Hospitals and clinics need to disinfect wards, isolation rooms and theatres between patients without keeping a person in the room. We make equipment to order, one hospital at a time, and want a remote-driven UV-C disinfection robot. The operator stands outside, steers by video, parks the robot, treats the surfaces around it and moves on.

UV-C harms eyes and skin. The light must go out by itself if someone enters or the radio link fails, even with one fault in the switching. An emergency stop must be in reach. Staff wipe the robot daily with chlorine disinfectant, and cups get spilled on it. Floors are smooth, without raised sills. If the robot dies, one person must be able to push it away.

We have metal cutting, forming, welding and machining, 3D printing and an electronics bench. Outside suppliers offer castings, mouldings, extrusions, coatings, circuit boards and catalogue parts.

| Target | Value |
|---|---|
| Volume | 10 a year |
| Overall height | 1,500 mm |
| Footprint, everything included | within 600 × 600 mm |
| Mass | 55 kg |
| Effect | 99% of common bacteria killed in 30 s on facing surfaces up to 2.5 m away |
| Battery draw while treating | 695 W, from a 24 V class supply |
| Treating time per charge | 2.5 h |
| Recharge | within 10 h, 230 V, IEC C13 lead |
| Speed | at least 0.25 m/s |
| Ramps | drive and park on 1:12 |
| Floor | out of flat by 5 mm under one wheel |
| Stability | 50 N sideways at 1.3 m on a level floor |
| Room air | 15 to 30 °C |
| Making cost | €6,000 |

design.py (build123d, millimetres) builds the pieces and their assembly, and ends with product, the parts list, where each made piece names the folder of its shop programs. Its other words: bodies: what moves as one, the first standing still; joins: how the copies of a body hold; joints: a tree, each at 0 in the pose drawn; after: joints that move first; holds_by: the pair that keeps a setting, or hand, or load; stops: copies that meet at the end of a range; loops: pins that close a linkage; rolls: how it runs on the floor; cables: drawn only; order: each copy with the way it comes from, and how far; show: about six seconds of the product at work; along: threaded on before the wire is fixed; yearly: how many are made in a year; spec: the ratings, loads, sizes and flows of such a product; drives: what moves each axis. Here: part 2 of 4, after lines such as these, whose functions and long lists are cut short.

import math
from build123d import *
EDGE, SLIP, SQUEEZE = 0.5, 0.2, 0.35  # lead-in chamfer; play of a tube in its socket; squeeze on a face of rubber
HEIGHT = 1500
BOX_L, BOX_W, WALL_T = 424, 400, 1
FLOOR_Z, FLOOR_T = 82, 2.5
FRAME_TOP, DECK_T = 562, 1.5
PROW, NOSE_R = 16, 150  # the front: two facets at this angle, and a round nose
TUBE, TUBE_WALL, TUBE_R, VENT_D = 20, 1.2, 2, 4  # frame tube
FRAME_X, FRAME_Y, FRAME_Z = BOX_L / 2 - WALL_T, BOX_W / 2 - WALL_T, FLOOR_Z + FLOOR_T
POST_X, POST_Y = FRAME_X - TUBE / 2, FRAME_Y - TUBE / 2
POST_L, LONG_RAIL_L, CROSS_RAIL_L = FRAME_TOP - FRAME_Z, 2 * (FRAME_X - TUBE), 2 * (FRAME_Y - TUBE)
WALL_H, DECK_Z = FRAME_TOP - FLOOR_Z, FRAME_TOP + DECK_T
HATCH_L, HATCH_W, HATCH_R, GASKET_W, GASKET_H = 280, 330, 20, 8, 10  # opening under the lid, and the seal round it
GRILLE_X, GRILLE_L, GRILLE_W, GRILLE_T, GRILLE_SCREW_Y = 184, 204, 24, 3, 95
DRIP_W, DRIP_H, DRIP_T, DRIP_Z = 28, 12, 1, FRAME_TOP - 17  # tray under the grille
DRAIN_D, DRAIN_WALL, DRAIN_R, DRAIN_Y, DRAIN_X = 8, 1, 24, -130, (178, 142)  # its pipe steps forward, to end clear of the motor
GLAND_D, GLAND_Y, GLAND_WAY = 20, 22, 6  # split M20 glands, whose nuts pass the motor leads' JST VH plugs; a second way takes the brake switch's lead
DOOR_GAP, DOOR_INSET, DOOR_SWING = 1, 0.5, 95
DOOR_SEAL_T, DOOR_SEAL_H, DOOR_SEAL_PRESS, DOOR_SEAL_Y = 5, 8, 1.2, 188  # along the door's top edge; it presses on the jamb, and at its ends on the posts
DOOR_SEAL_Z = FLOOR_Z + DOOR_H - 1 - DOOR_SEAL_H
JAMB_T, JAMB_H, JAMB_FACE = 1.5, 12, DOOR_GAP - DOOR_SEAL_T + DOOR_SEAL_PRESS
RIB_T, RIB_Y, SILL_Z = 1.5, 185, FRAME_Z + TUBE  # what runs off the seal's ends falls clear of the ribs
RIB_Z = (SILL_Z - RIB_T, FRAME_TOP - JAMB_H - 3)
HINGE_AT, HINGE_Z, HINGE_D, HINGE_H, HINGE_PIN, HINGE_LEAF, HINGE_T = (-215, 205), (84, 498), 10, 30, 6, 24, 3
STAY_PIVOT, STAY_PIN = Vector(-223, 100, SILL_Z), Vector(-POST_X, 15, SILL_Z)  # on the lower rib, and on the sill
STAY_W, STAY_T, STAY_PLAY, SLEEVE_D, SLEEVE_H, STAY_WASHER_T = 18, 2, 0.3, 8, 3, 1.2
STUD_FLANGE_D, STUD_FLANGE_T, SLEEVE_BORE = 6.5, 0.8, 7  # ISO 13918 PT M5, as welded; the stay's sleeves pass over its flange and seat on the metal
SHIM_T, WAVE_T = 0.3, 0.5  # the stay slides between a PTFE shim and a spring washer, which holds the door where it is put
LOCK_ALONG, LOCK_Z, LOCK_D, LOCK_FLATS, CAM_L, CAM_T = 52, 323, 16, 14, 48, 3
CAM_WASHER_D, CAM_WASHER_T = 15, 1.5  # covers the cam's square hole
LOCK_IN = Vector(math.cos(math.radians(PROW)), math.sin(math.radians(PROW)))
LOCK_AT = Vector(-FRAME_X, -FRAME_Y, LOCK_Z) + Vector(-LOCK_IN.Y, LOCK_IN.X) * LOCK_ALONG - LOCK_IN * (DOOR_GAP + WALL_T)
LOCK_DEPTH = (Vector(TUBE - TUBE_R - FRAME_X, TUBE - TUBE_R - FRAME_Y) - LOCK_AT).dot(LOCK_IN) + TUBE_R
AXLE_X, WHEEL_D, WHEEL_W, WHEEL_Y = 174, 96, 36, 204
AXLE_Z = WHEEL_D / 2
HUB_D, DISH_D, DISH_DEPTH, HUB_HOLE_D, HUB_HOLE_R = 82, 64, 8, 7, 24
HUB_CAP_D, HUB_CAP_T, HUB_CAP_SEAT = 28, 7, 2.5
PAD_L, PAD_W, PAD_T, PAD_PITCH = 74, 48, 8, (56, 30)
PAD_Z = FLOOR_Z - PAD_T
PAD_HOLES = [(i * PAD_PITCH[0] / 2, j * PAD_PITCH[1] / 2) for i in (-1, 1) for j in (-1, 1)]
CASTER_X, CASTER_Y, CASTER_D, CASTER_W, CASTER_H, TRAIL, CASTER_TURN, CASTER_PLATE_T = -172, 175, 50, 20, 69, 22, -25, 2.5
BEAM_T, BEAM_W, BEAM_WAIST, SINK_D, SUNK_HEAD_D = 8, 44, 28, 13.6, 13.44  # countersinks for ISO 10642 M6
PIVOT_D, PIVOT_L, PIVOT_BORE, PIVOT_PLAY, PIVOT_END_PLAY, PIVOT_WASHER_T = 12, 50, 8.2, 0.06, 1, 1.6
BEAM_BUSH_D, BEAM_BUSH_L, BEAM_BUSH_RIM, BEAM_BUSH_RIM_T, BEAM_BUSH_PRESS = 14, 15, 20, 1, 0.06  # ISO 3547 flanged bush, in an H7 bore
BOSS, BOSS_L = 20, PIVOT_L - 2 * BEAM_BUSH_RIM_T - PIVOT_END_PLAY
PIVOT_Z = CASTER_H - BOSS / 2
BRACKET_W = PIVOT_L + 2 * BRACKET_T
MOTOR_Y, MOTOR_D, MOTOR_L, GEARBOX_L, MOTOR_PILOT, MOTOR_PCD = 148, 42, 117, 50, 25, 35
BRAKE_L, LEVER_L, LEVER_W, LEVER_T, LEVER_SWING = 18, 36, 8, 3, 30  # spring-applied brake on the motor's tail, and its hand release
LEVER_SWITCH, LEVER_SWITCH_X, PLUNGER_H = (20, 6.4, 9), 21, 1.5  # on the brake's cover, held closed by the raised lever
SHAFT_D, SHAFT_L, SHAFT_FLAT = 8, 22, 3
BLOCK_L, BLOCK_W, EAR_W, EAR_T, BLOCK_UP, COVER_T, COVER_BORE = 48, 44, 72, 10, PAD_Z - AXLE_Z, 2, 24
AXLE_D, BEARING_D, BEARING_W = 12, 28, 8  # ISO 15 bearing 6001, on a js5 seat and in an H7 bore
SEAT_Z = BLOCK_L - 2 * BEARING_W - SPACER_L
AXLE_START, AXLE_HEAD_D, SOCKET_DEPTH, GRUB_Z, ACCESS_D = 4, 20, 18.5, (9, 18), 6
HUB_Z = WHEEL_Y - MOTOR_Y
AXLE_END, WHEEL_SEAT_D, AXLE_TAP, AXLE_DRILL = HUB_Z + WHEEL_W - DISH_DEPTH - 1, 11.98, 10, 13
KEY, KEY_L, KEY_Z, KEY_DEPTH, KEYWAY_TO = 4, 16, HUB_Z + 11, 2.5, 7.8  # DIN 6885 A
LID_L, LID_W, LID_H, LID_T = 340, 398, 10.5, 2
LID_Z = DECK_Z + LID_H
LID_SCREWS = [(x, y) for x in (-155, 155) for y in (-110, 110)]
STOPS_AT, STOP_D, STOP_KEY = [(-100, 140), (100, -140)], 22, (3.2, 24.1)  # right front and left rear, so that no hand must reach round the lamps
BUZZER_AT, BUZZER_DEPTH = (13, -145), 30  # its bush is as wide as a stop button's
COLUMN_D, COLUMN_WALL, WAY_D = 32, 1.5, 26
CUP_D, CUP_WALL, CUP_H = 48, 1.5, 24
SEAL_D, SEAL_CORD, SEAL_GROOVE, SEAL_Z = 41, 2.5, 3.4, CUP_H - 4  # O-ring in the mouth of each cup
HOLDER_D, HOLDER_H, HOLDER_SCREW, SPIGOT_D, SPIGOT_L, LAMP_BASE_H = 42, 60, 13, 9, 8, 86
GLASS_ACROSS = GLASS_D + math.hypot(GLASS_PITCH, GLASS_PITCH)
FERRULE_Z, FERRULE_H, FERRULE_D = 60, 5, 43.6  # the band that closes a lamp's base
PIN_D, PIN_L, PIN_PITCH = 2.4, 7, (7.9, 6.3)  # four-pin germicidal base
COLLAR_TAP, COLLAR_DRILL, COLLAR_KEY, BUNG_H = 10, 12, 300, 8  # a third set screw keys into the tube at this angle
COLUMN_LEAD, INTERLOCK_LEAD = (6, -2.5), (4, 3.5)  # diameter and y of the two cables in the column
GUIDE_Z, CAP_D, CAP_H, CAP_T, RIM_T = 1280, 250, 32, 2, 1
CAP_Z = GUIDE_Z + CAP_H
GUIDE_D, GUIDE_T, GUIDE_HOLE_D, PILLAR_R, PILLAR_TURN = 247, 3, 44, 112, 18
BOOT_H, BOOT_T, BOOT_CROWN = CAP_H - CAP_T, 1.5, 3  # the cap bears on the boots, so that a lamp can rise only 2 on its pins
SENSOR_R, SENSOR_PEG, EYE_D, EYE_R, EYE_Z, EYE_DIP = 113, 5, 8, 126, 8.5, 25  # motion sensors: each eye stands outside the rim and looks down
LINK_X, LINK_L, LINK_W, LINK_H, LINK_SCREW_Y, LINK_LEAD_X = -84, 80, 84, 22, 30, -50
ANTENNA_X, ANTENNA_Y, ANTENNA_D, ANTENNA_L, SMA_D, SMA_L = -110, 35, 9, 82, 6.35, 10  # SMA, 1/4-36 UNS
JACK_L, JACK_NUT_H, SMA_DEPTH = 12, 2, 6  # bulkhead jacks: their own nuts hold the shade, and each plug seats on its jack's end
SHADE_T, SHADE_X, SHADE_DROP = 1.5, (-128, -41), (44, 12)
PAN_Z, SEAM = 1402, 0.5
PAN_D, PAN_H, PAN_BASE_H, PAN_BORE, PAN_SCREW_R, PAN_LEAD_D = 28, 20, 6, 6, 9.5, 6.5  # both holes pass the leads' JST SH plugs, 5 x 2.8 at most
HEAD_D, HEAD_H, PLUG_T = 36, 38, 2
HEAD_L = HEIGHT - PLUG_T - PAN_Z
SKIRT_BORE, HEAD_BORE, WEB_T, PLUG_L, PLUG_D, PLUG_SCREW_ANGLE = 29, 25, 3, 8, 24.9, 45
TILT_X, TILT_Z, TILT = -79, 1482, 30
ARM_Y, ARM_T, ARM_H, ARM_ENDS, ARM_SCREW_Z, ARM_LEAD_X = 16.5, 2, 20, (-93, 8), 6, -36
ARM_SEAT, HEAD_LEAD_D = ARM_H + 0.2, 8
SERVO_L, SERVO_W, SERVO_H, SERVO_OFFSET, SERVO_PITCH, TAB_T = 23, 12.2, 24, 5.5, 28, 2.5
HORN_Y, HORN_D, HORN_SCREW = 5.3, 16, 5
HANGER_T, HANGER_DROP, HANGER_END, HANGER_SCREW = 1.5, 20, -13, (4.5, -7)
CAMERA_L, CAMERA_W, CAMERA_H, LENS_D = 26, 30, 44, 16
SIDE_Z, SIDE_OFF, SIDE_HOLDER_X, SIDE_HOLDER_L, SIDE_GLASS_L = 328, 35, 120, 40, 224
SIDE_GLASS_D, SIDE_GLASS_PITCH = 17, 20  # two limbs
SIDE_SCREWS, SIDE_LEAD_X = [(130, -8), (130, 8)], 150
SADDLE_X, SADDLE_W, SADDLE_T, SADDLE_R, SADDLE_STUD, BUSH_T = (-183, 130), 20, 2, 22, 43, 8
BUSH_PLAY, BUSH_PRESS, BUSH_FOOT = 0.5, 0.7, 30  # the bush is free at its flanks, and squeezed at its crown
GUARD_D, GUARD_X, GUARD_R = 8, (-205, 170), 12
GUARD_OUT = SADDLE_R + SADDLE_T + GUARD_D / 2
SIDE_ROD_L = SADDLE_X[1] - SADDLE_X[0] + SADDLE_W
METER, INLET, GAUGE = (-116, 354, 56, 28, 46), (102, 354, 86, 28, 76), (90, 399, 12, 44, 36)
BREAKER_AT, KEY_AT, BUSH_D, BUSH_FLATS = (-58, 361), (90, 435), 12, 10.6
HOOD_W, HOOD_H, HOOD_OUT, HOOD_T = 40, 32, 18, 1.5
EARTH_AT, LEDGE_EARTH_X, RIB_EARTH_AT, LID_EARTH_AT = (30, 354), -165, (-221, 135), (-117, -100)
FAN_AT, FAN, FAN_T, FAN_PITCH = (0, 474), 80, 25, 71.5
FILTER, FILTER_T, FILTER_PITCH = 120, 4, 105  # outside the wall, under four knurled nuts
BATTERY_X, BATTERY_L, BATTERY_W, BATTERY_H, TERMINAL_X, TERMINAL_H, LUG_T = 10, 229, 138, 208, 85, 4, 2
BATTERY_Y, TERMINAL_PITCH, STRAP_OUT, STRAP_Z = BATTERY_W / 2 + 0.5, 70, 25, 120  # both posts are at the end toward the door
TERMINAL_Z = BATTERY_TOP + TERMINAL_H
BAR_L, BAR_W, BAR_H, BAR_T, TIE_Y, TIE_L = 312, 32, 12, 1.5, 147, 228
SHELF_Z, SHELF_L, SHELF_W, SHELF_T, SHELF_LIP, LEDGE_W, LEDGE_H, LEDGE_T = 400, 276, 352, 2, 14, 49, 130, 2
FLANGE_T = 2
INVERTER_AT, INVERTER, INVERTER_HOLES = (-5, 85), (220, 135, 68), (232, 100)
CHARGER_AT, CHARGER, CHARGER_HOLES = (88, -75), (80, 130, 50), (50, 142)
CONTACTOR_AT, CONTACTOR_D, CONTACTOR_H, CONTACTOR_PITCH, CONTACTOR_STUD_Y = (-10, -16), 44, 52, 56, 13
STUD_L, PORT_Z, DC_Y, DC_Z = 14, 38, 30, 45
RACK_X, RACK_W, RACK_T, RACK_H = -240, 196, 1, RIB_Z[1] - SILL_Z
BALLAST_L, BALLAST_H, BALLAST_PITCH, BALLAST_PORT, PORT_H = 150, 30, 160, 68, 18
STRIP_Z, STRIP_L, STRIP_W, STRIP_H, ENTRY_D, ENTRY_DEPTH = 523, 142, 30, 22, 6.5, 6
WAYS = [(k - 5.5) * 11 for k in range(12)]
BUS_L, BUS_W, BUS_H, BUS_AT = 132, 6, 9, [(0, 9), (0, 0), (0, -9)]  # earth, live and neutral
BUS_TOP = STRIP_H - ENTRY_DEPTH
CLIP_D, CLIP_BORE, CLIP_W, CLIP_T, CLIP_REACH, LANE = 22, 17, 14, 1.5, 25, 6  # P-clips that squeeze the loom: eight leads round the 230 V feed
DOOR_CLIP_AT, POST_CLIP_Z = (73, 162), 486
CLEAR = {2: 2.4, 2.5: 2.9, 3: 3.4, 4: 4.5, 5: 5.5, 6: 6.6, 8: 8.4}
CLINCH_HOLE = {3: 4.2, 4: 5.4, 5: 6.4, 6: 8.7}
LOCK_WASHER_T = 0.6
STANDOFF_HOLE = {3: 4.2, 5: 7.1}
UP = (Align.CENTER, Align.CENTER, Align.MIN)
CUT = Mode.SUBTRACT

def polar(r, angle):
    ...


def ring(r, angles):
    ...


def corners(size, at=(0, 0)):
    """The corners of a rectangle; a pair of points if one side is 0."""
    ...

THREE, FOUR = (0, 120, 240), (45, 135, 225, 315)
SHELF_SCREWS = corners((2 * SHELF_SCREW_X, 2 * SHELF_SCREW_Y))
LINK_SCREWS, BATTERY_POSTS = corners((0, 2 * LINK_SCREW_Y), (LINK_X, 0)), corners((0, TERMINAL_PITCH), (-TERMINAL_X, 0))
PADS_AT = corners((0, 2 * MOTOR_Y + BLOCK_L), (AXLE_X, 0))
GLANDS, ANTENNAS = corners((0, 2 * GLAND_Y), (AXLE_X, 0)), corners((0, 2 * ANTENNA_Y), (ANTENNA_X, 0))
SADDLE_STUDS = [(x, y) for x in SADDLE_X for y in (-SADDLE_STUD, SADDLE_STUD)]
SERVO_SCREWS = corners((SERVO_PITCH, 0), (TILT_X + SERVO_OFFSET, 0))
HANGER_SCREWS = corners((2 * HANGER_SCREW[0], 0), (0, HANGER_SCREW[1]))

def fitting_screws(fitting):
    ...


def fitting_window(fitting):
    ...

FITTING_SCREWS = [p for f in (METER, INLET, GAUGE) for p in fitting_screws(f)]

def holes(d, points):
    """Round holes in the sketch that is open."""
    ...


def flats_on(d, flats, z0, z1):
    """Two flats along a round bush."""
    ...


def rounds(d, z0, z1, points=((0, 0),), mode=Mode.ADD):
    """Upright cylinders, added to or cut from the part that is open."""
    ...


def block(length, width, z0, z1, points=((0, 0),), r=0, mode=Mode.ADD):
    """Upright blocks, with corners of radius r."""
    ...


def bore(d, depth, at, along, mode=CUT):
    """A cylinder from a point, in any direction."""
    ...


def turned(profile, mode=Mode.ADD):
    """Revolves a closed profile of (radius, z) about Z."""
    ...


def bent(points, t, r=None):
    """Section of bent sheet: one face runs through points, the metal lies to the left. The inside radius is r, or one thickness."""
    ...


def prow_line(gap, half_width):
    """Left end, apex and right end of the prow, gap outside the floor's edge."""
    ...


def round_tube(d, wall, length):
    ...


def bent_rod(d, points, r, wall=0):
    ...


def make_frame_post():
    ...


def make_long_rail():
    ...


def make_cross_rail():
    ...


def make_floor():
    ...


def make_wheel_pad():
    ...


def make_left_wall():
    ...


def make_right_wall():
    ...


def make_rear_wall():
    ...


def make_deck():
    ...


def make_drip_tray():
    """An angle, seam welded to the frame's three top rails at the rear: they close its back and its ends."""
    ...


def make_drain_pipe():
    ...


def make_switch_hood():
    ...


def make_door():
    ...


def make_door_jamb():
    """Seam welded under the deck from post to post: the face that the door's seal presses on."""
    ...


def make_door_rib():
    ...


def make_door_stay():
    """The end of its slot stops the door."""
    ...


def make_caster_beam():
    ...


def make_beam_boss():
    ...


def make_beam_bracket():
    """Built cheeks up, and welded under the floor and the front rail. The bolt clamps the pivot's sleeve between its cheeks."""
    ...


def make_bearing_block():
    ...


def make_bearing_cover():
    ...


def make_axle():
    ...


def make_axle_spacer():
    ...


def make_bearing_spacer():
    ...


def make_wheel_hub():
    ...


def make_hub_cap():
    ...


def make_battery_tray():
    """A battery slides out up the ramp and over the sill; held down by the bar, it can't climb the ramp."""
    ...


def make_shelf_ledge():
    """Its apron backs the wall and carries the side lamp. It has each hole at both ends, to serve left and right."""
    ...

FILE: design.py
def make_camera_head():
    with BuildPart() as head:
        neck, top, step, web = COLUMN_D / 2, HEAD_D / 2, HEIGHT - HEAD_H - PAN_Z, PAN_H + WEB_T
        turned([(SKIRT_BORE / 2, SEAM), (neck, SEAM), (neck, step - 4), (top, step), (top, HEAD_L), (HEAD_BORE / 2 + EDGE, HEAD_L), (HEAD_BORE / 2, HEAD_L - EDGE),
                (HEAD_BORE / 2, web), (HEAD_LEAD_D / 2, web), (HEAD_LEAD_D / 2, PAN_H), (SKIRT_BORE / 2, PAN_H)])
        rounds(CLEAR[2.5], PAN_H, web, ring(PAN_SCREW_R, FOUR), CUT)
        level = TILT_Z - PAN_Z
        block(HEAD_D, 4, level - ARM_SEAT / 2, level + ARM_SEAT / 2, [(0, ARM_Y + 2)], mode=CUT)  # the arm's seat
        for up in (-ARM_SCREW_Z, ARM_SCREW_Z):
            bore(3, top, (0, 0, level + up), (0, 1, 0))
        bore(HEAD_LEAD_D, top, (0, 0, level), (-1, 0, 0))  # the leads' way out
        bore(3, top, (0, 0, HEAD_L - PLUG_L / 2), polar(1, PLUG_SCREW_ANGLE))
    return head.part


def make_head_plug():
    with BuildPart() as plug:
        spigot, r = PLUG_D / 2, HEAD_D / 2
        turned([(0, -PLUG_L), (spigot - EDGE, -PLUG_L), (spigot, 1 - PLUG_L), (spigot, 0), (r, 0), (r, PLUG_T - 1), (r - 1, PLUG_T), (0, PLUG_T)])
    return plug.part


def make_camera_arm():
    with BuildPart() as arm:
        with BuildSketch():
            with Locations((sum(ARM_ENDS) / 2, 0)):
                RectangleRounded(ARM_ENDS[1] - ARM_ENDS[0], ARM_H, 4)
            with Locations((TILT_X + SERVO_OFFSET, 0)):
                Rectangle(SERVO_L + 0.4, SERVO_W + 0.4, mode=CUT)
            holes(CLEAR[3], corners((0, 2 * ARM_SCREW_Z)))
            holes(2, SERVO_SCREWS)
            holes(HEAD_LEAD_D, [(ARM_LEAD_X, 0)])
        extrude(amount=ARM_T)
    return arm.part


def make_camera_hanger():
    with BuildPart() as hanger:
        extrude(Plane.YZ * bent([(HANGER_END, -HANGER_DROP), (HORN_Y, -HANGER_DROP), (HORN_Y, 0)], HANGER_T), amount=HORN_D / 2, both=True)
        bore(HORN_D, HANGER_T, (0, HORN_Y, 0), (0, -1, 0), Mode.ADD)
        for x, d in ((-HORN_SCREW, CLEAR[2]), (0, 4.2), (HORN_SCREW, CLEAR[2])):
            bore(d, HANGER_T, (x, HORN_Y, 0), (0, -1, 0))
        rounds(CLEAR[2], -HANGER_DROP, HANGER_T - HANGER_DROP, HANGER_SCREWS, CUT)
    return hanger.part


# ================================================================ side lamp guards
def make_lamp_saddle():
    with BuildPart() as saddle:
        foot = bent([(SADDLE_R, SIDE_OFF), (SADDLE_R, 0), (SADDLE_STUD, 0)], SADDLE_T)
        with BuildSketch(Plane.YZ):
            with Locations((0, SIDE_OFF)):
                Circle(SADDLE_R + SADDLE_T)
                Circle(SADDLE_R, mode=CUT)
                Rectangle(4 * SADDLE_R, 2 * SADDLE_R, align=(Align.CENTER, Align.MAX), mode=CUT)
            add(foot)
            mirror(foot, about=Plane.YZ)
        extrude(amount=SADDLE_W / 2, both=True)
        rounds(SADDLE_W, 0, SADDLE_T, corners((0, 2 * SADDLE_STUD)))
        rounds(CLEAR[6], 0, SADDLE_T, corners((0, 2 * SADDLE_STUD)), CUT)
    return saddle.part


GUARD_PATH = [(GUARD_X[0], 0, 0), (GUARD_X[0], 0, SIDE_OFF + GUARD_OUT), (GUARD_X[1], 0, SIDE_OFF + GUARD_OUT), (GUARD_X[1], 0, 0)]


def make_guard_bow():
    return bent_rod(GUARD_D, GUARD_PATH, GUARD_R)


def make_guard_rod():
    with BuildPart() as rod:
        rounds(GUARD_D, 0, SIDE_ROD_L)
    return rod.part


def make_lamp_bush():
    """Silicone, drawn as cut: squeezed between the saddle's crown and the wall, it keeps a side lamp in its holder. The saddle's legs pass it freely."""
    with BuildPart() as bush:
        r, rise = SADDLE_R - BUSH_PLAY, BUSH_PLAY + BUSH_PRESS
        with BuildSketch():
            with BuildLine():
                Polyline((-r, rise), (-r, -SIDE_GLASS_D / 4), (-BUSH_FOOT / 2, -SIDE_OFF), (BUSH_FOOT / 2, -SIDE_OFF), (r, -SIDE_GLASS_D / 4), (r, rise))
                ThreePointArc((r, rise), (0, rise + r), (-r, rise))
            make_face()
            SlotCenterToCenter(SIDE_GLASS_PITCH, SIDE_GLASS_D - 2 * SQUEEZE, mode=CUT)
        extrude(amount=BUSH_T)
    return bush.part


# ================================================================ standard parts
def hexagon(af, z0, z1, mode=Mode.ADD):
    with BuildSketch(Plane.XY.offset(z0)) as plan:
        RegularPolygon(af / 2, 6, major_radius=False)
    extrude(plan.sketch, amount=z1 - z0, mode=mode)


def make_cap_screw(d, length):  # ISO 4762
    head, key = {2: (3.8, 1.5), 2.5: (4.5, 2), 3: (5.5, 2.5), 4: (7, 3), 5: (8.5, 4), 6: (10, 5), 8: (13, 6)}[d]
    with BuildPart() as screw:
        rounds(d, -length, 0)
        rounds(head, 0, d)
        hexagon(key, d / 2, d, CUT)
    return screw.part


def make_button_screw(d, length):  # ISO 7380
    head, high, key = {3: (5.7, 1.65, 2), 4: (7.6, 2.2, 2.5), 5: (9.5, 2.75, 3), 6: (10.5, 3.3, 4)}[d]
    with BuildPart() as screw:
        turned([(0, -length), (d / 2, -length), (d / 2, 0), (head / 2, 0), (head / 2, 0.2 * high), (0.4 * head, 0.6 * high), (0.25 * head, high), (0, high)])
        hexagon(key, 0.4 * high, high, CUT)
    return screw.part


def make_countersunk_screw(d, length):  # ISO 10642
    head, key = {6: (SUNK_HEAD_D, 4)}[d]
    with BuildPart() as screw:
        turned([(0, -length), (d / 2, -length), (d / 2, (d - head) / 2), (head / 2, 0), (0, 0)])
        hexagon(key, -0.4 * d, 0, CUT)
    return screw.part


def make_hex_bolt(d, length):  # ISO 4017
    af, high = {8: (13, 5.3)}[d]
    with BuildPart() as bolt:
        rounds(d, -length, 0)
        hexagon(af, 0, high)
    return bolt.part


def make_set_screw(d, length):  # ISO 4026
    with BuildPart() as screw:
        turned([(0, -length), (0.38 * d, -length), (d / 2, 0.12 * d - length), (d / 2, 0), (0, 0)])
        hexagon(d / 2, -d / 2, 0, CUT)
    return screw.part


def make_pin(d, length):
    with BuildPart() as pin:
        rounds(d, 0, length)
    return pin.part


def make_weld_stud():  # ISO 13918 PT M5 x 12
    with BuildPart() as stud:
        rounds(5, 0, 12)
        rounds(STUD_FLANGE_D, 0, STUD_FLANGE_T)
    return stud.part


def make_nut(d, af, high):
    with BuildPart() as nut:
        hexagon(af, 0, high)
        rounds(d, 0, high, mode=CUT)
    return nut.part


def make_lock_nut(d):  # ISO 7040
    af, high, total = {4: (7, 3.2, 5), 5: (8, 4.7, 6.2), 6: (10, 5.2, 7), 8: (13, 6.8, 9.2)}[d]
    with BuildPart() as nut:
        hexagon(af, 0, high)
        turned([(0, high), (0.47 * af, high), (0.4 * af, total), (0, total)])
        rounds(d, 0, total, mode=CUT)
    return nut.part


def make_ring(inside, d, high):
    return round_tube(d, (d - inside) / 2, high)


def make_dome_nut():  # DIN 1587 M6
    with BuildPart() as nut:
        hexagon(10, 0, 4.8)
        rounds(9.5, 4.8, 7.25)
        with Locations((0, 0, 7.25)):
            Sphere(4.75, arc_size1=0, align=UP)
        rounds(6, 0, 7.2, mode=CUT)
    return nut.part


def make_knurled_nut():  # DIN 466 M4
    with BuildPart() as nut:
        turned([(2, 0), (4, 0), (4, 5.2), (8, 5.2), (8, 9.2), (2, 9.2)])
    return nut.part


def make_o_ring(inside, cord):
    with BuildPart() as seal:
        Torus((inside + cord) / 2, cord / 2)
    return seal.part


def make_clinch_nut(d):
    body, high = {3: (6.3, 1.5), 4: (7.9, 2), 5: (8.7, 2), 6: (11, 4)}[d]
    with BuildPart() as nut:
        rounds(body, 0, high)
        rounds(CLINCH_HOLE[d], -0.9, 0)
        rounds(d, -0.9, high, mode=CUT)
    return nut.part


def make_gland():
    """Its two halves and their slit insert close round leads that have their plugs on; drawn as one."""
    with BuildPart() as gland:
        turned([(0, -8), (GLAND_D / 2, -8), (GLAND_D / 2, 5.5), (12, 5.5), (12, 18), (9, 23), (0, 23)])
        hexagon(24, 0, 4)
        rounds(6.5, -8, 23, mode=CUT)
        rounds(2.7, -8, 23, [(GLAND_WAY, 0)], CUT)
    return gland.part


def make_loom_clip():
    with BuildPart() as clip:
        block(CLIP_REACH + CLIP_W / 2, CLIP_W, 0, CLIP_T, [((CLIP_REACH - CLIP_W / 2) / 2, 0)], r=3)
        bore(CLIP_D, CLIP_W, (CLIP_REACH, -CLIP_W / 2, CLIP_D / 2), (0, 1, 0), Mode.ADD)
        bore(CLIP_BORE, CLIP_W, (CLIP_REACH, -CLIP_W / 2, CLIP_D / 2), (0, 1, 0))
        rounds(5.3, 0, CLIP_T, mode=CUT)
    return clip.part


def make_lid_gasket():
    """A hollow strip at its free height, which the lid presses down by 1.5; drawn solid."""
    with BuildPart() as gasket:
        block(HATCH_L + 2 * GASKET_W, HATCH_W + 2 * GASKET_W, 0, GASKET_H, r=HATCH_R + GASKET_W)
        block(HATCH_L, HATCH_W, 0, GASKET_H, r=HATCH_R, mode=CUT)
    return gasket.part


def make_door_seal():
    """A hollow strip at its free thickness, stuck to the door; drawn solid."""
    with BuildPart() as seal:
        face = DOOR_GAP - DOOR_SEAL_T
        extrude(bent(prow_line(face, DOOR_SEAL_Y), DOOR_SEAL_T, NOSE_R + face), amount=DOOR_SEAL_H)
    return seal.part


def make_beam_bush():
    with BuildPart() as bush:
        rounds(BEAM_BUSH_RIM, 0, BEAM_BUSH_RIM_T)
        rounds(BEAM_BUSH_D + BEAM_BUSH_PRESS, BEAM_BUSH_RIM_T - BEAM_BUSH_L, 0)
        rounds(PIVOT_D + PIVOT_PLAY, -BEAM_BUSH_L, BEAM_BUSH_RIM_T, mode=CUT)
    return bush.part


def make_cable_bung():
    with BuildPart() as bung:
        rounds(COLUMN_D - 2 * (COLUMN_WALL - SQUEEZE), 0, BUNG_H)
        for d, y in (COLUMN_LEAD, INTERLOCK_LEAD):
            rounds(d, 0, BUNG_H, [(0, y)], CUT)
    return bung.part


def make_lead_bush(length):
    with BuildPart() as bush:
        rounds(HEAD_LEAD_D + 0.3, -length, 0)
        rounds(HEAD_LEAD_D + 2, 0, 1)
        rounds(PAN_BORE, -length, 1, mode=CUT)
    return bush.part


def make_grommet(inside, hole, sheet, lip):
    with BuildPart() as grommet:
        rounds(hole, 0, sheet)
        rounds(hole + lip, -lip, 0)
        rounds(hole + 2 * lip, sheet, sheet + lip)
        rounds(inside, -lip, sheet + lip, mode=CUT)
    return grommet.part


def make_lamp_boot():
    """A closed grommet: it steadies a lamp's tip, holds the lamp down and keeps its light off the leads in the cap."""
    with BuildPart() as boot:
        add(make_grommet(GLASS_ACROSS, GUIDE_HOLE_D, GUIDE_T, 2))
        rounds(GLASS_ACROSS + 2 * BOOT_T, GUIDE_T, BOOT_H)
        rounds(GLASS_ACROSS, 0, BOOT_H - BOOT_CROWN, mode=CUT)
    return boot.part


def make_key():
    with BuildPart() as key:
        with BuildSketch(Plane((0, AXLE_D / 2 - KEY_DEPTH, 0), x_dir=(0, 0, 1), z_dir=(0, 1, 0))):
            SlotOverall(KEY_L, KEY)
        extrude(amount=KEY)
    return key.part


# ================================================================ bought units
def make_gearmotor():
    with BuildPart() as motor:
        rounds(MOTOR_D, -GEARBOX_L, 0)
        rounds(MOTOR_D - 2, -GEARBOX_L - 2, -GEARBOX_L)
        rounds(MOTOR_D, -MOTOR_L, -GEARBOX_L - 2)
        tail = -MOTOR_L - BRAKE_L
        rounds(MOTOR_D - 2, -MOTOR_L - 1, -MOTOR_L)
        rounds(MOTOR_D, tail, -MOTOR_L - 1)
        rounds(10, tail - LEVER_T - 1, tail)
        rounds(MOTOR_PILOT - 0.04, 0, 2)
        rounds(SHAFT_D + 0.1, -20, 2, mode=CUT)
        rounds(4, -8, 0, ring(MOTOR_PCD / 2, FOUR), CUT)
    return motor.part


def make_brake_lever():
    """Pressed down, it first leaves its switch, which opens the stop chain; then its cam lifts the brake and stays there, so that the robot can be pushed."""
    with BuildPart() as lever:
        with BuildSketch():
            Circle(11)
            SlotCenterPoint(((LEVER_L - LEVER_W / 2) / 2, 0), (0, 0), LEVER_W)
            holes(10.1, [(0, 0)])
        extrude(amount=-LEVER_T)
    return lever.part


def make_brake_switch():
    """Its plunger is drawn pressed in, on the lever's edge."""
    with BuildPart() as switch:
        block(*LEVER_SWITCH[:2], PLUNGER_H, PLUNGER_H + LEVER_SWITCH[2])
        block(3, 4, 0, PLUNGER_H, [(LEVER_SWITCH[0] / 4, 0)])
    return switch.part


def make_gearmotor_shaft():
    with BuildPart() as shaft:
        rounds(SHAFT_D - 0.02, -20, SHAFT_L)
        block(SHAFT_D, 2, AXLE_START, SHAFT_L, [(0, -SHAFT_FLAT - 1)], mode=CUT)
    return shaft.part


def make_tyre():
    with BuildPart() as tyre:
        rounds(WHEEL_D, 0, WHEEL_W)
        fillet(tyre.edges().filter_by(GeomType.CIRCLE), 4)
        rounds(HUB_D, 0, WHEEL_W, mode=CUT)
    return tyre.part


def make_caster_plate():
    with BuildPart() as plate:
        block(PAD_L - 4, PAD_W - 4, -CASTER_PLATE_T, 0, r=5)
        rounds(40, -8.5, -CASTER_PLATE_T)
        rounds(CLEAR[6], -CASTER_PLATE_T, 0, PAD_HOLES, CUT)
        rounds(10.1, -8.5, -2, mode=CUT)
    return plate.part


def make_caster_fork():
    with BuildPart() as fork:
        crown, roof, axle, leg = CASTER_H - 8.6, CASTER_D + 4.4, CASTER_D / 2, CASTER_W / 2 + 2
        turned([(0, crown), (20, crown), (23, crown - 4), (23, roof), (0, roof)])
        rounds(10, crown, CASTER_H - 2)
        with BuildSketch(Plane.XZ):
            Polygon((-18, roof + 1), (-18, roof - 3), (TRAIL - 6, axle - 5), (TRAIL + 8, axle), (TRAIL + 10, roof), (TRAIL, roof), (18, roof + 1), align=None)
            with Locations((TRAIL, axle)):
                Circle(8)
        extrude(amount=leg + 2.5, both=True)
        block(100, 2 * leg, 0, roof, mode=CUT)
        with BuildSketch(Plane.XZ):  # the foot brake's pedal, released and drawn as one with the fork
            Polygon((20, roof - 2), (44, roof - 4), (52, roof - 15), (60, roof - 13), (66, crown), (52, crown), (47, roof + 0.5), (20, roof + 0.5), align=None)
        extrude(amount=leg, both=True)
        bore(6, 2 * leg, (TRAIL, -leg, axle), (0, 1, 0), Mode.ADD)
        for side in (-1, 1):
            bore(10, 4, (TRAIL, side * (leg + 2.5), axle), (0, side, 0), Mode.ADD)
    return fork.part


def make_caster_wheel():
    with BuildPart() as wheel:
        rounds(CASTER_D, -CASTER_W / 2, CASTER_W / 2)
        fillet(wheel.edges().filter_by(GeomType.CIRCLE), 4)
        rounds(14, -CASTER_W / 2 - 1.8, CASTER_W / 2 + 1.8)
        rounds(6.1, -CASTER_W, CASTER_W, mode=CUT)
    return wheel.part


def make_hinge_pin():
    with BuildPart() as hinge:
        rounds(HINGE_D, 0, HINGE_H)
        block(HINGE_LEAF, HINGE_T, 0, HINGE_H, [(HINGE_LEAF / 2, (BOX_W + HINGE_T) / 2 - HINGE_AT[1])])
        rounds(HINGE_PIN, HINGE_H, HINGE_H + 18)
        chamfer(hinge.edges().sort_by(Axis.Z)[-1], 1)
    return hinge.part


def make_hinge_socket():
    with BuildPart() as hinge:
        ends = [prow_line(DOOR_GAP + WALL_T, y)[2] for y in (FRAME_Y - HINGE_LEAF + 4, FRAME_Y + 5)]
        extrude(Pos(-Vector(HINGE_AT)) * bent(ends, HINGE_T), amount=HINGE_H)
        rounds(HINGE_D, 0, HINGE_H)
        rounds(HINGE_PIN + 0.2, 0, 20, mode=CUT)
    return hinge.part


def make_lock_body():
    with BuildPart() as lock:
        turned([(0, 2.5), (9, 2.5), (11, 0.5), (11, 0), (LOCK_D / 2, 0), (LOCK_D / 2, 3 - LOCK_DEPTH), (0, 3 - LOCK_DEPTH)])
        flats_on(LOCK_D, LOCK_FLATS, -LOCK_DEPTH, 0)
        rounds(10.1, -LOCK_DEPTH, 3, mode=CUT)
    return lock.part


def make_lock_barrel():
    with BuildPart() as barrel:
        rounds(10, -LOCK_DEPTH, 2.5)
        block(7, 7, -LOCK_DEPTH - CAM_T + 0.2, -LOCK_DEPTH)
        block(1.5, 7, -10, 2.5, mode=CUT)
        rounds(4, -LOCK_DEPTH - CAM_T, 8 - LOCK_DEPTH, mode=CUT)
    return barrel.part


def make_lock_cam():
    with BuildPart() as cam:
        with BuildSketch():
            with Locations((CAM_L / 2 - 4.5, 0)):
                RectangleRounded(CAM_L + 9, 18, 4)
            Rectangle(7.1, 7.1, mode=CUT)
        extrude(amount=-CAM_T)
        chamfer(cam.faces().sort_by(Axis.Z)[-1].outer_wire().edges(), 1)  # rides onto the post, and draws the door in
    return cam.part


def make_lamp_holder():
    with BuildPart() as holder:
        rounds(HOLDER_D, 0, HOLDER_H)
        chamfer(holder.edges().sort_by(Axis.Z)[-1], 1.5)
        low, high = SEAL_Z - SEAL_GROOVE / 2, SEAL_Z + SEAL_GROOVE / 2
        turned([(SEAL_D / 2, low), (CUP_D / 2, low), (CUP_D / 2, high), (SEAL_D / 2, high)], CUT)
        rounds(SPIGOT_D, -SPIGOT_L, 0)
        rounds(4, 0, 10, corners((0, 2 * HOLDER_SCREW)), CUT)
        rounds(PIN_D, HOLDER_H - PIN_L - 1, HOLDER_H, corners(PIN_PITCH), CUT)
    return holder.part


def make_side_holder():
    with BuildPart() as holder:
        bore(HOLDER_D, SIDE_HOLDER_L, (SIDE_HOLDER_X, 0, SIDE_OFF), (1, 0, 0), Mode.ADD)
        chamfer(holder.edges().filter_by(GeomType.CIRCLE), 1.5)
        block(SIDE_HOLDER_L - 4, 30, 0, SIDE_OFF, [(SIDE_HOLDER_X + SIDE_HOLDER_L / 2, 0)])
        rounds(SPIGOT_D, -4, 0, [(SIDE_LEAD_X, 0)])
        rounds(4, 0, 10, SIDE_SCREWS, CUT)
        for up, across in corners(PIN_PITCH):
            bore(PIN_D, PIN_L + 1, (SIDE_HOLDER_X, across, SIDE_OFF + up), (1, 0, 0))
    return holder.part


def make_lamp_base():
    with BuildPart() as base:
        rounds(HOLDER_D, 0, LAMP_BASE_H)
        chamfer(base.edges().filter_by(GeomType.CIRCLE), 1.5)
        rounds(PIN_D, -PIN_L, 0, corners(PIN_PITCH))
    return base.part


def make_lamp_glass(d, pitch, length):
    """Limbs on a grid, bridged in pairs at the tip and to each other at the foot."""
    with BuildPart() as glass:
        rounds(d, 0, length, corners(pitch))
        fillet(glass.edges().group_by(Axis.Z)[-1], 3)
        for x, _ in corners((pitch[0], 0)):
            bore(8, pitch[1], (x, -pitch[1] / 2, length - 24), (0, 1, 0), Mode.ADD)
        if pitch[0]:
            bore(8, pitch[0], (-pitch[0] / 2, pitch[1] / 2, 10), (1, 0, 0), Mode.ADD)
    return glass.part


def make_battery():
    with BuildPart() as battery:
        block(BATTERY_L, BATTERY_W, 0, BATTERY_H, r=6)
        fillet(battery.faces().filter_by(Axis.Z).edges(), 3)
        rounds(20, BATTERY_H, BATTERY_H + TERMINAL_H, BATTERY_POSTS)
        rounds(8, BATTERY_H + TERMINAL_H - 13, BATTERY_H + TERMINAL_H, BATTERY_POSTS, CUT)
        with BuildSketch(Plane.XY.offset(STRAP_Z)):  # a strap handle at each end
            RectangleRounded(BATTERY_L + 2 * STRAP_OUT, 90, 20)
            RectangleRounded(BATTERY_L + 2 * STRAP_OUT - 4, 86, 18, mode=CUT)
        extrude(amount=20)
    return battery.part


def make_ring_lug(hole, wire):
    with BuildPart() as lug:
        rounds(2 * hole, 0, LUG_T)
        block(2 * hole, wire, 0, LUG_T, [(hole, 0)])
        bore(wire + 2, 1.5 * hole, (1.5 * hole, 0, wire / 2 + 1), (1, 0, 0), Mode.ADD)
        rounds(hole + 0.4, 0, LUG_T, mode=CUT)
    return lug.part


def make_terminal_fuse():
    with BuildPart() as fuse:
        rounds(16, 0, LUG_T)
        block(30, 16, 0, LUG_T, [(15, 0)])
        block(22, 22, 0, 20, [(30, 0)], r=2)
        rounds(8.4, 0, LUG_T, mode=CUT)
    return fuse.part


def make_terminal_boot():
    """It grips a terminal bolt's head, and covers bolt, post and lug."""
    with BuildPart() as boot:
        head = TERMINAL_H + LUG_T + LOCK_WASHER_T
        rounds(25, 0, 15)
        block(18.5, 21, 0, 15, [(9.25, 0)])
        rounds(21, 0, head, mode=CUT)
        block(20, 17, 0, head, [(10, 0)], mode=CUT)
        block(10, 10, 0, 13.2, [(16, 0)], mode=CUT)
        hexagon(13 - 2 * SQUEEZE, head, 12, CUT)
    return boot.part


def flanged_case(size, pitch, flange):
    """A case on a mounting flange."""
    block(*size[:2], 0, size[2], r=3)
    block(*flange, 0, FLANGE_T, r=3)
    rounds(CLEAR[4], 0, FLANGE_T, corners(pitch), CUT)


def make_inverter():
    with BuildPart() as inverter:
        length, width, high = INVERTER
        flanged_case(INVERTER, INVERTER_HOLES, (length + 24, width))
        block(length, 5, high - 5, high, [(0, 11 * k) for k in range(-5, 6)], mode=CUT)  # cooling ribs
        for y in (-DC_Y, DC_Y):
            bore(12, STUD_L, (length / 2, y, DC_Z), (1, 0, 0), Mode.ADD)
        block(20, 30, PORT_Z - 12, PORT_Z + 12, [(-length / 2, 0)], r=3)  # 230 V outlet with its plug
    return inverter.part

def make_charger():
    with BuildPart() as charger:
        flanged_case(CHARGER, CHARGER_HOLES, (CHARGER[0], CHARGER[1] + 24))
        block(4, CHARGER[1], CHARGER[2] - 4, CHARGER[2], [(9 * k, 0) for k in range(-3, 4)], mode=CUT)  # cooling ribs
    return charger.part


def make_contactor():
    with BuildPart() as contactor:
        rounds(CONTACTOR_D, 0, CONTACTOR_H)
        block(CONTACTOR_PITCH + 12, 24, 0, FLANGE_T, r=5)
        rounds(CLEAR[4], 0, FLANGE_T, corners((CONTACTOR_PITCH, 0)), CUT)
        rounds(10, CONTACTOR_H, CONTACTOR_H + STUD_L, corners((0, 2 * CONTACTOR_STUD_Y)))
    return contactor.part


def make_switchgear(size, pitch, shoulder):
    """A relay or small contactor on two screw feet; its shrouded terminals take their wires from above, in the shoulders."""
    with BuildPart() as gear:
        length, width, high = size
        flanged_case((length, width, shoulder), (pitch, 0), (pitch + 10, 14))
        block(length / 2, width, shoulder, high)
    return gear.part


def make_ballast(width):
    with BuildPart() as ballast:
        flanged_case((BALLAST_L, width, PORT_H), (BALLAST_PITCH, 0), (BALLAST_PITCH + 12, width))
        block(BALLAST_L - 30, width, PORT_H, BALLAST_H)
    return ballast.part


def make_terminal_strip():
    """Closed all round: each bar lies 6 under its wire entries, out of a finger's reach."""
    with BuildPart() as strip:
        flanged_case((STRIP_L, STRIP_W, STRIP_H), (BALLAST_PITCH, 0), (BALLAST_PITCH + 12, STRIP_W))
        block(BUS_L, BUS_W, BUS_TOP - BUS_H, BUS_TOP, BUS_AT, mode=CUT)
        rounds(ENTRY_D, BUS_TOP, STRIP_H, [(x, y) for x in WAYS for _, y in BUS_AT], CUT)
    return strip.part


def make_terminal_bar():
    with BuildPart() as bar:
        block(BUS_L, BUS_W, 0, BUS_H)
    return bar.part


def make_panel_fitting(fitting, proud, depth):
    """A flanged module with a sunken face."""
    with BuildPart() as module:
        w, h = fitting_window(fitting)
        block(*fitting[2:4], 0, FLANGE_T, r=2)
        block(w - 0.6, h - 0.6, -depth, proud, r=1)
        block(w - 4, h - 4, proud - 1, proud, r=0.5, mode=CUT)
        rounds(CLEAR[3], 0, FLANGE_T, fitting_screws((0, 0, *fitting[2:])), CUT)
    return module.part


def make_breaker():
    with BuildPart() as breaker:
        block(19, 50, -WALL_T - 40, -WALL_T, r=2)
        block(10, 56, -35, -25)  # terminals
        rounds(BUSH_D, -WALL_T, 9)
        flats_on(BUSH_D, BUSH_FLATS, -WALL_T, 9)
        rounds(5, 9, HOOD_OUT - 2)
    return breaker.part


def make_panel_switch(proud, depth):
    with BuildPart() as switch:
        turned([(0, -depth), (BUSH_D / 2, -depth), (BUSH_D / 2, 0), (7.5, 0), (7.5, 2), (5, 3), (5, proud - 0.5), (4.5, proud), (0, proud)])
        flats_on(BUSH_D, BUSH_FLATS, -depth, 0)
    return switch.part


def make_stop_button():
    with BuildPart() as button:
        turned([(0, -45), (STOP_D / 2, -45), (STOP_D / 2, 0), (15, 0), (15, 10), (10, 10), (10, 18), (20, 20), (20, 26), (14, 31), (0, 33)])
        block(STOP_D / 2 + 1.5, STOP_KEY[0] - SLIP, 0.2 - LID_T, 0, [(STOP_D / 4 + 0.75, 0)])  # its key
    return button.part


def make_buzzer():
    with BuildPart() as buzzer:
        turned([(0, -BUZZER_DEPTH), (STOP_D / 2, -BUZZER_DEPTH), (STOP_D / 2, 0), (15, 0), (15, 6), (13, 8), (0, 8)])
        rounds(6, 5, 8, mode=CUT)  # the sound's way out, over a sealed disc
    return buzzer.part


def make_fan():
    with BuildPart() as fan:
        block(FAN, FAN, 0, FAN_T, r=5)
        rounds(FAN - 4, 0, FAN_T, mode=CUT)
        rounds(32, 0, FAN_T)
        with PolarLocations(26, 7):
            Box(26, 3, FAN_T - 6, align=UP)
        rounds(4, 0, FAN_T, corners((FAN_PITCH, FAN_PITCH)), CUT)
    return fan.part


def make_fan_filter():
    """A pressed frame; its fine mesh is drawn coarse."""
    with BuildPart() as frame:
        block(FILTER, FILTER, 0, FILTER_T, r=6)
        rounds(FILTER - 8, 0, FILTER_T - 0.5, mode=CUT)
        mesh = [(x, y) for x in range(-45, 50, 10) for y in range(-45, 50, 10) if math.hypot(x, y) < 48]
        block(9, 9, 0, FILTER_T, mesh, mode=CUT)
        rounds(CLEAR[4], 0, FILTER_T, corners((FILTER_PITCH, FILTER_PITCH)), CUT)
    return frame.part


def make_motion_sensor():
    with BuildPart() as sensor:
        block(14, 20, 0, 22, r=2)
        with BuildSketch(Plane((EYE_R - SENSOR_R, 0, EYE_Z - GUIDE_T), Vector(1, 0, 0).rotate(Axis.Y, EYE_DIP), (0, -1, 0))) as half:
            with BuildLine():
                Polyline((0, EYE_D / 2), (-10, EYE_D / 2), (-10, 0), (EYE_D / 2, 0))
                RadiusArc((EYE_D / 2, 0), (0, EYE_D / 2), -EYE_D / 2)
            make_face()
        revolve(half.sketch, Axis((EYE_R - SENSOR_R, 0, EYE_Z - GUIDE_T), Vector(1, 0, 0).rotate(Axis.Y, EYE_DIP)))
        rounds(3, 0, 8, [(0, SENSOR_PEG)], CUT)
        rounds(CLEAR[3] - 0.2, -GUIDE_T, 0, [(0, -SENSOR_PEG)])
    return sensor.part


def make_radio_link():
    with BuildPart() as link:
        block(LINK_L, LINK_W, 0, LINK_H, [(LINK_X, 0)], r=3)
        rounds(SMA_D, LINK_H, LINK_H + JACK_L, ANTENNAS)
        rounds(1, LINK_H + JACK_L - 3, LINK_H + JACK_L, ANTENNAS, CUT)
        rounds(SPIGOT_D, -CAP_T - 0.5, 0, [(LINK_LEAD_X, 0)])
        rounds(3, 0, 7, LINK_SCREWS, CUT)
    return link.part


def make_antenna():
    with BuildPart() as antenna:
        r = ANTENNA_D / 2
        turned([(0, SMA_L), (r + 0.5, SMA_L), (r + 0.5, 24), (r, 26), (r - 1, ANTENNA_L - 2), (r - 2, ANTENNA_L), (0, ANTENNA_L)])
    return antenna.part


def make_antenna_plug():
    with BuildPart() as plug:
        hexagon(ANTENNA_D, 0, SMA_L)
        rounds(SMA_D, 0, SMA_DEPTH, mode=CUT)
        rounds(1, SMA_DEPTH - 2.5, SMA_DEPTH)  # the centre pin
    return plug.part


def make_pan_stator():
    with BuildPart() as stator:
        rounds(PAN_D, 0, PAN_BASE_H)
        rounds(PAN_D - 4, PAN_BASE_H, PAN_H - 5)
        rounds(PAN_BORE + 2.1, 0, PAN_H, mode=CUT)
        rounds(2.5, 0, 5, ring(PAN_SCREW_R, FOUR), CUT)
    return stator.part


def make_pan_rotor():
    with BuildPart() as rotor:
        rounds(PAN_D, PAN_BASE_H + 0.3, PAN_H)
        rounds(PAN_D - 3.4, PAN_BASE_H, PAN_H - 5, mode=CUT)
        rounds(PAN_BORE + 2, 1, PAN_H)
        rounds(PAN_BORE, 0, PAN_H, mode=CUT)
        rounds(2.5, PAN_H - 4.5, PAN_H, ring(PAN_SCREW_R, FOUR), CUT)
    return rotor.part


def make_servo():
    """Its z runs from the arm's outer face toward the horn."""
    with BuildPart() as servo:
        middle, horn = [(TILT_X + SERVO_OFFSET, 0)], ARM_Y + ARM_T - HORN_Y
        block(SERVO_L, SERVO_W, 6 - SERVO_H, 6, middle, r=1)
        block(SERVO_PITCH + 4.4, SERVO_W, -TAB_T, 0, middle, r=1)
        rounds(10.5, 6, horn - 3.2, [(TILT_X, 0)])
        rounds(4.9, 2, horn, [(TILT_X, 0)], CUT)
        rounds(2.2, -TAB_T, 0, SERVO_SCREWS, CUT)
    return servo.part


def make_servo_spline():
    with BuildPart() as spline:
        rounds(4.8, 2 - (ARM_Y + ARM_T - HORN_Y), -1)
        rounds(2, -7, 0, mode=CUT)
    return spline.part


def make_servo_horn():
    with BuildPart() as horn:
        rounds(HORN_D, -3, 0)
        rounds(4.8, -3, -1, mode=CUT)
        rounds(2.2, -1, 0, mode=CUT)
        rounds(2, -3, 0, corners((2 * HORN_SCREW, 0)), CUT)
    return horn.part


def make_camera():
    with BuildPart() as camera:
        block(CAMERA_L, CAMERA_W, -HANGER_DROP - CAMERA_H, -HANGER_DROP)
        fillet(camera.edges(), 3)
        lens = (-CAMERA_L / 2, 0, -HANGER_DROP - CAMERA_H / 2)
        bore(LENS_D, 4, lens, (-1, 0, 0), Mode.ADD)
        bore(LENS_D - 5, 1, Vector(lens) - Vector(4, 0, 0), (1, 0, 0))
        rounds(2, -HANGER_DROP - 6, -HANGER_DROP, HANGER_SCREWS, CUT)
    return camera.part


# ================================================================ places
def frame(at, z_dir, x_dir=(1, 0, 0)):
    return Plane(at, x_dir, z_dir).location


def on(points, z, place=Location(), flip=False):
    """A place at each point, z above place; flip turns it upside down."""
    return [place * Pos(x, y, z) * Rot(180 * flip, 0, 0) for x, y in points]


def round_about(r, angles, z):
    return [Rot(0, 0, a) * Pos(r, 0, z) for a in angles]


SIDES = (-1, 1)
RAIL_LEVELS = (FRAME_Z + TUBE / 2, FRAME_TOP - TUBE / 2)
CROSS_VENTS = (((1, 0, 0), (-1, 0, 0)), ((1, 0, 0), (0, 0, -1)))  # inward; the top rear rail is the drip tray's back, so its vent looks down
DRIVES = [frame((AXLE_X, s * MOTOR_Y, AXLE_Z), (0, s, 0), (-s, 0, 0)) for s in SIDES]
DRIVE_PADS, CASTER_PADS = on(PADS_AT, PAD_Z), on(corners((0, 2 * CASTER_Y), (CASTER_X, 0)), CASTER_H)
PIVOT_ENDS = [frame((CASTER_X, 0, PIVOT_Z), (s, 0, 0), (0, 1, 0)) for s in SIDES]
FORKS = [Pos(CASTER_X, s * CASTER_Y) * Rot(0, 0, CASTER_TURN) for s in SIDES]
CASTER_AXLES = [fork * frame((TRAIL, 0, CASTER_D / 2), (0, 1, 0)) for fork in FORKS]
LAMP_WALLS = [frame((0, s * BOX_W / 2, SIDE_Z), (0, s, 0)) for s in SIDES]
SIDE_LAMPS = [wall * frame((SIDE_HOLDER_X, 0, SIDE_OFF), (-1, 0, 0), (0, 0, 1)) for wall in LAMP_WALLS]
RIGHT = frame((0, BOX_W / 2, 0), (0, -1, 0))
REAR = frame((BOX_L / 2, 0, 0), (1, 0, 0), (0, 1, 0))
LOCK = frame(LOCK_AT, -LOCK_IN, (LOCK_IN.Y, -LOCK_IN.X, 0))
ARM = frame((0, ARM_Y + ARM_T, TILT_Z), (0, -1, 0))
CAMERA = Pos(TILT_X, 0, TILT_Z) * Rot(0, -TILT, 0)
HORN = CAMERA * frame((0, HORN_Y, 0), (0, -1, 0))
RACK = frame((RACK_X, 0, 0), (1, 0, 0), (0, 1, 0))
POST_STUD = frame((TUBE - FRAME_X, POST_Y, POST_CLIP_Z), (1, 0, 0), (0, -1, 0))
DOOR_CLIP, POST_CLIP = RACK * Pos(*DOOR_CLIP_AT), POST_STUD * Pos(0, 0, STUD_FLANGE_T + CLIP_T) * Rot(180, 0, 0)
LEVERS = [drive * Pos(0, 0, -MOTOR_L - BRAKE_L - SLIP) * Rot(0, 0, turn) for drive, turn in zip(DRIVES, (0, 180))]
LEVER_SWITCHES = [Pos(AXLE_X + LEVER_SWITCH_X, s * (MOTOR_Y - MOTOR_L - BRAKE_L - LEVER_SWITCH[1] / 2), AXLE_Z + LEVER_W / 2) for s in SIDES]
BATTERIES = [(BATTERY_X, s * BATTERY_Y) for s in SIDES]
TERMINALS = [Pos(x + u, y + v, TERMINAL_Z) * Rot(0, 0, math.copysign(90, v)) for x, y in BATTERIES for u, v in BATTERY_POSTS]  # plus, the link's two, minus
TIES = corners((0, 2 * TIE_Y), (BATTERY_X, 0))
GRILLE_SCREWS = corners((0, 2 * GRILLE_SCREW_Y), (GRILLE_X, 0))
LID_UNDER, GUIDE_TOP, CAP_UNDER = LID_Z - LID_T, GUIDE_Z + GUIDE_T, CAP_Z - CAP_T
SHADE_TOP, PLUG_Z = CAP_Z + LINK_H + SHADE_T, CAP_Z + LINK_H + JACK_L - SMA_DEPTH
APRON, STAY_WAY = WALL_T + LEDGE_T, (STAY_PIN - STAY_PIVOT).normalized()
STAY_STUDS = [Pos(STAY_PIN), Pos(STAY_PIVOT)]
EARTHS = [frame((FRAME_X, *EARTH_AT), (-1, 0, 0), (0, 1, 0)), frame((LEDGE_EARTH_X, LEDGE_T - FRAME_Y, SIDE_Z), (0, 1, 0)),
          frame((LEDGE_EARTH_X, FRAME_Y - LEDGE_T, SIDE_Z), (0, -1, 0)), frame((*RIB_EARTH_AT, RIB_Z[1]), (0, 0, -1), (0, -1, 0)),
          frame((*LID_EARTH_AT, LID_UNDER), (0, 0, -1), (0, -1, 0))]
EARTH_SHEETS = (WALL_T, LEDGE_T, LEDGE_T, RIB_T, LID_T)

if __name__ == "__main__":
    def each(piece, places):
        return [place * piece for place in places]

    def both(places, *local):
        return [place * spot for place in places for spot in local]

    m3x6, m3x8, m4x8 = (make_button_screw(*size) for size in ((3, 6), (3, 8), (4, 8)))
    lamp_base, ferrule = make_lamp_base(), make_ring(HOLDER_D, FERRULE_D, FERRULE_H)
    bearings = both(DRIVES, Pos(0, 0, SEAT_Z), Pos(0, 0, BLOCK_L - BEARING_W))
    assembly = Compound(children=[
        Pos(0, 0, FLOOR_Z) * make_floor(),  # Floor-1
        *each(make_wheel_pad(), DRIVE_PADS),  # Wheel pad
        *each(make_frame_post(), [Pos(x, y, FRAME_Z) * Rot(0, 0, math.copysign(90, -y)) for x, y in corners((2 * POST_X, 2 * POST_Y))]),  # Frame post
        *each(make_long_rail(), [frame((-LONG_RAIL_L / 2, s * POST_Y, z), (1, 0, 0), (0, -s, 0)) for z in RAIL_LEVELS for s in SIDES]),  # Long rail
        *each(make_cross_rail(), [frame((s * POST_X, -CROSS_RAIL_L / 2, z), (0, 1, 0), vent)
                                  for z, vents in zip(RAIL_LEVELS, CROSS_VENTS) for s, vent in zip(SIDES, vents)]),  # Cross rail
        *each(make_shelf_ledge(), [Rot(0, 0, a) * Pos(0, FRAME_Y, SHELF_Z) for a in (180, 0)]),  # Shelf ledge
        Pos(BATTERY_X, 0, FRAME_Z) * make_battery_tray(),  # Battery tray-1
        frame((0, -FRAME_Y, 0), (0, -1, 0)) * make_left_wall(),  # Left wall-1
        RIGHT * make_right_wall(),  # Right wall-1
        REAR * Pos(0, 0, -WALL_T) * make_rear_wall(),  # Rear wall-1
        Pos(0, 0, FRAME_TOP) * make_deck(),  # Deck-1
        Pos(0, 0, FRAME_TOP - JAMB_H) * make_door_jamb(),  # Door jamb-1
        Pos(0, 0, DRIP_Z) * make_drip_tray(),  # Drip tray-1
        Pos(0, DRAIN_Y, 0) * make_drain_pipe(),  # Drain pipe-1
        Pos(0, 0, DECK_Z) * make_lid_gasket(),  # Lid gasket-1
        *each(make_clinch_nut(6), on(TIES, FLOOR_Z, flip=True)),  # Floor nut
        *each(make_clinch_nut(5), on(SHELF_SCREWS, SHELF_Z - LEDGE_T, flip=True)),  # Ledge nut
        *each(make_clinch_nut(3), on(FITTING_SCREWS, -WALL_T, REAR, True) + on(GRILLE_SCREWS, FRAME_TOP, flip=True)),  # Panel nut
        *each(make_pin(6, 12), both(LAMP_WALLS, *on(SADDLE_STUDS, -APRON))),  # Saddle stud
        *each(make_ring(5, STANDOFF_HOLE[5], 10), on(LID_SCREWS, FRAME_TOP)),  # Lid standoff
        *each(make_pin(4, 10), [place * Pos(0, 0, -t) for place, t in zip(EARTHS, EARTH_SHEETS)]),  # Earth stud
        *each(make_gland(), on(GLANDS, FRAME_Z)),  # Cable gland
        *each(make_nut(GLAND_D, 24, 4), on(GLANDS, FLOOR_Z, flip=True)),  # Gland nut
        Pos(0, 0, FLOOR_Z) * make_door(),  # Door-1
        *each(make_door_rib(), [Pos(0, 0, z) for z in RIB_Z]),  # Door rib
        Pos(0, 0, DOOR_SEAL_Z) * make_door_seal(),  # Door seal-1
        *each(make_hinge_pin(), [Pos(*HINGE_AT, z) for z in HINGE_Z]),  # Hinge pin
        *each(make_hinge_socket(), [Pos(*HINGE_AT, z + HINGE_H) for z in HINGE_Z]),  # Hinge socket
        LOCK * make_lock_body(),  # Lock body-1
        LOCK * make_lock_barrel(),  # Lock barrel-1
        LOCK * Pos(0, 0, -WALL_T - 4) * make_nut(LOCK_D, 19, 4),  # Lock nut-1
        LOCK * Pos(0, 0, -LOCK_DEPTH) * make_lock_cam(),  # Lock cam-1
        LOCK * Pos(0, 0, -LOCK_DEPTH - CAM_T - CAM_WASHER_T) * make_ring(4.3, CAM_WASHER_D, CAM_WASHER_T),  # Cam washer-1
        *each(make_button_screw(4, 10), on([(0, 0)], -LOCK_DEPTH - CAM_T - CAM_WASHER_T, LOCK, True)),  # Cam screw
        *each(make_weld_stud(), STAY_STUDS),  # Stay stud
        *each(make_ring(SLEEVE_BORE, SLEEVE_D, SLEEVE_H), STAY_STUDS),  # Stay sleeve
        *each(make_ring(8.4, 16, SHIM_T), STAY_STUDS),  # Stay shim
        frame(STAY_PIVOT + Vector(0, 0, SHIM_T), (0, 0, 1), STAY_WAY) * make_door_stay(),  # Door stay-1
        STAY_STUDS[0] * Pos(0, 0, SHIM_T + STAY_T) * make_ring(8.4, 16, WAVE_T),  # Stay spring washer-1
        *each(make_ring(5.3, 15, STAY_WASHER_T), both(STAY_STUDS, Pos(0, 0, SLEEVE_H))),  # Stay washer
        *each(make_lock_nut(5), both(STAY_STUDS, Pos(0, 0, SLEEVE_H + STAY_WASHER_T))),  # Stay nut
        *each(make_bearing_block(), DRIVES),  # Bearing block
        *each(make_bearing_cover(), both(DRIVES, Pos(0, 0, BLOCK_L))),  # Bearing cover
        *each(make_ring(17.3, BEARING_D, BEARING_W), bearings),  # Bearing outer ring
        *each(make_ring(AXLE_D, 17.1, BEARING_W), bearings),  # Bearing inner ring
        *each(make_axle(), DRIVES),  # Axle
        *each(make_axle_spacer(), both(DRIVES, Pos(0, 0, SEAT_Z + BEARING_W), Pos(0, 0, BLOCK_L))),  # Axle spacer
        *each(make_bearing_spacer(), both(DRIVES, Pos(0, 0, SEAT_Z + BEARING_W))),  # Bearing spacer
        *each(make_gearmotor(), DRIVES),  # Gearmotor
        *each(make_gearmotor_shaft(), DRIVES),  # Gearmotor shaft
        *each(make_brake_lever(), LEVERS),  # Brake lever
        *each(make_brake_switch(), LEVER_SWITCHES),  # Brake switch
        *each(make_set_screw(5, 6), both(DRIVES, *[frame((0, -SHAFT_FLAT - 6, z), (0, -1, 0)) for z in GRUB_Z])),  # Axle set screw
        *each(make_cap_screw(4, 55), both(DRIVES, *on(ring(MOTOR_PCD / 2, FOUR), BLOCK_L + COVER_T))),  # Motor screw
        *each(make_key(), both(DRIVES, Pos(0, 0, KEY_Z))),  # Wheel key
        *each(make_wheel_hub(), both(DRIVES, Pos(0, 0, HUB_Z) * Rot(0, 0, 90))),  # Wheel hub
        *each(make_tyre(), both(DRIVES, Pos(0, 0, HUB_Z))),  # Tyre
        *each(make_hub_cap(), both(DRIVES, Pos(0, 0, AXLE_END + 1))),  # Hub cap
        *each(make_ring(5.3, 9, LOCK_WASHER_T), both(DRIVES, Pos(0, 0, AXLE_END + 1 + HUB_CAP_SEAT))),  # Hub washer
        *each(make_cap_screw(5, 12), both(DRIVES, Pos(0, 0, AXLE_END + 1 + HUB_CAP_SEAT + LOCK_WASHER_T))),  # Hub screw
        *each(make_cap_screw(6, 16), both(DRIVE_PADS, *on(PAD_HOLES, -EAR_T, flip=True))),  # Block screw
        Pos(CASTER_X, 0, FLOOR_Z) * Rot(180, 0, 0) * make_beam_bracket(),  # Beam bracket-1
        Pos(CASTER_X, 0, CASTER_H) * make_caster_beam(),  # Caster beam-1
        PIVOT_ENDS[1] * Pos(0, 0, -BOSS_L / 2) * make_beam_boss(),  # Beam boss-1
        *each(make_beam_bush(), both(PIVOT_ENDS, Pos(0, 0, BOSS_L / 2))),  # Beam bush
        PIVOT_ENDS[1] * Pos(0, 0, -PIVOT_L / 2) * make_ring(PIVOT_BORE, PIVOT_D, PIVOT_L),  # Beam sleeve-1
        *each(make_ring(CLEAR[8], 16, PIVOT_WASHER_T), both(PIVOT_ENDS, Pos(0, 0, BRACKET_W / 2))),  # Beam washer
        PIVOT_ENDS[0] * Pos(0, 0, BRACKET_W / 2 + PIVOT_WASHER_T) * make_cap_screw(8, 70),  # Beam bolt-1
        PIVOT_ENDS[1] * Pos(0, 0, BRACKET_W / 2 + PIVOT_WASHER_T) * make_lock_nut(8),  # Beam nut-1
        *each(make_caster_plate(), CASTER_PADS),  # Caster plate
        *each(make_caster_fork(), FORKS),  # Caster fork
        *each(make_caster_wheel(), CASTER_AXLES),  # Caster wheel
        *each(make_countersunk_screw(6, 20), both(CASTER_PADS, *on(PAD_HOLES, BEAM_T - (SINK_D - SUNK_HEAD_D) / 2))),  # Caster bolt
        *each(make_lock_nut(6), both(CASTER_PADS, *on(PAD_HOLES, -CASTER_PLATE_T, flip=True))),  # Caster nut
        REAR * Pos(*METER[:2]) * make_panel_fitting(METER, 5, 22),  # Hour meter-1
        REAR * Pos(*INLET[:2]) * make_panel_fitting(INLET, 6, 32),  # Mains inlet-1
        REAR * Pos(*GAUGE[:2]) * make_panel_fitting(GAUGE, 3, 15),  # Charge gauge-1
        *each(m3x6, on(FITTING_SCREWS, FLANGE_T, REAR)),  # Fitting screw
        REAR * Pos(*BREAKER_AT) * make_breaker(),  # Main breaker-1
        REAR * Pos(*BREAKER_AT) * make_switch_hood(),  # Switch hood-1
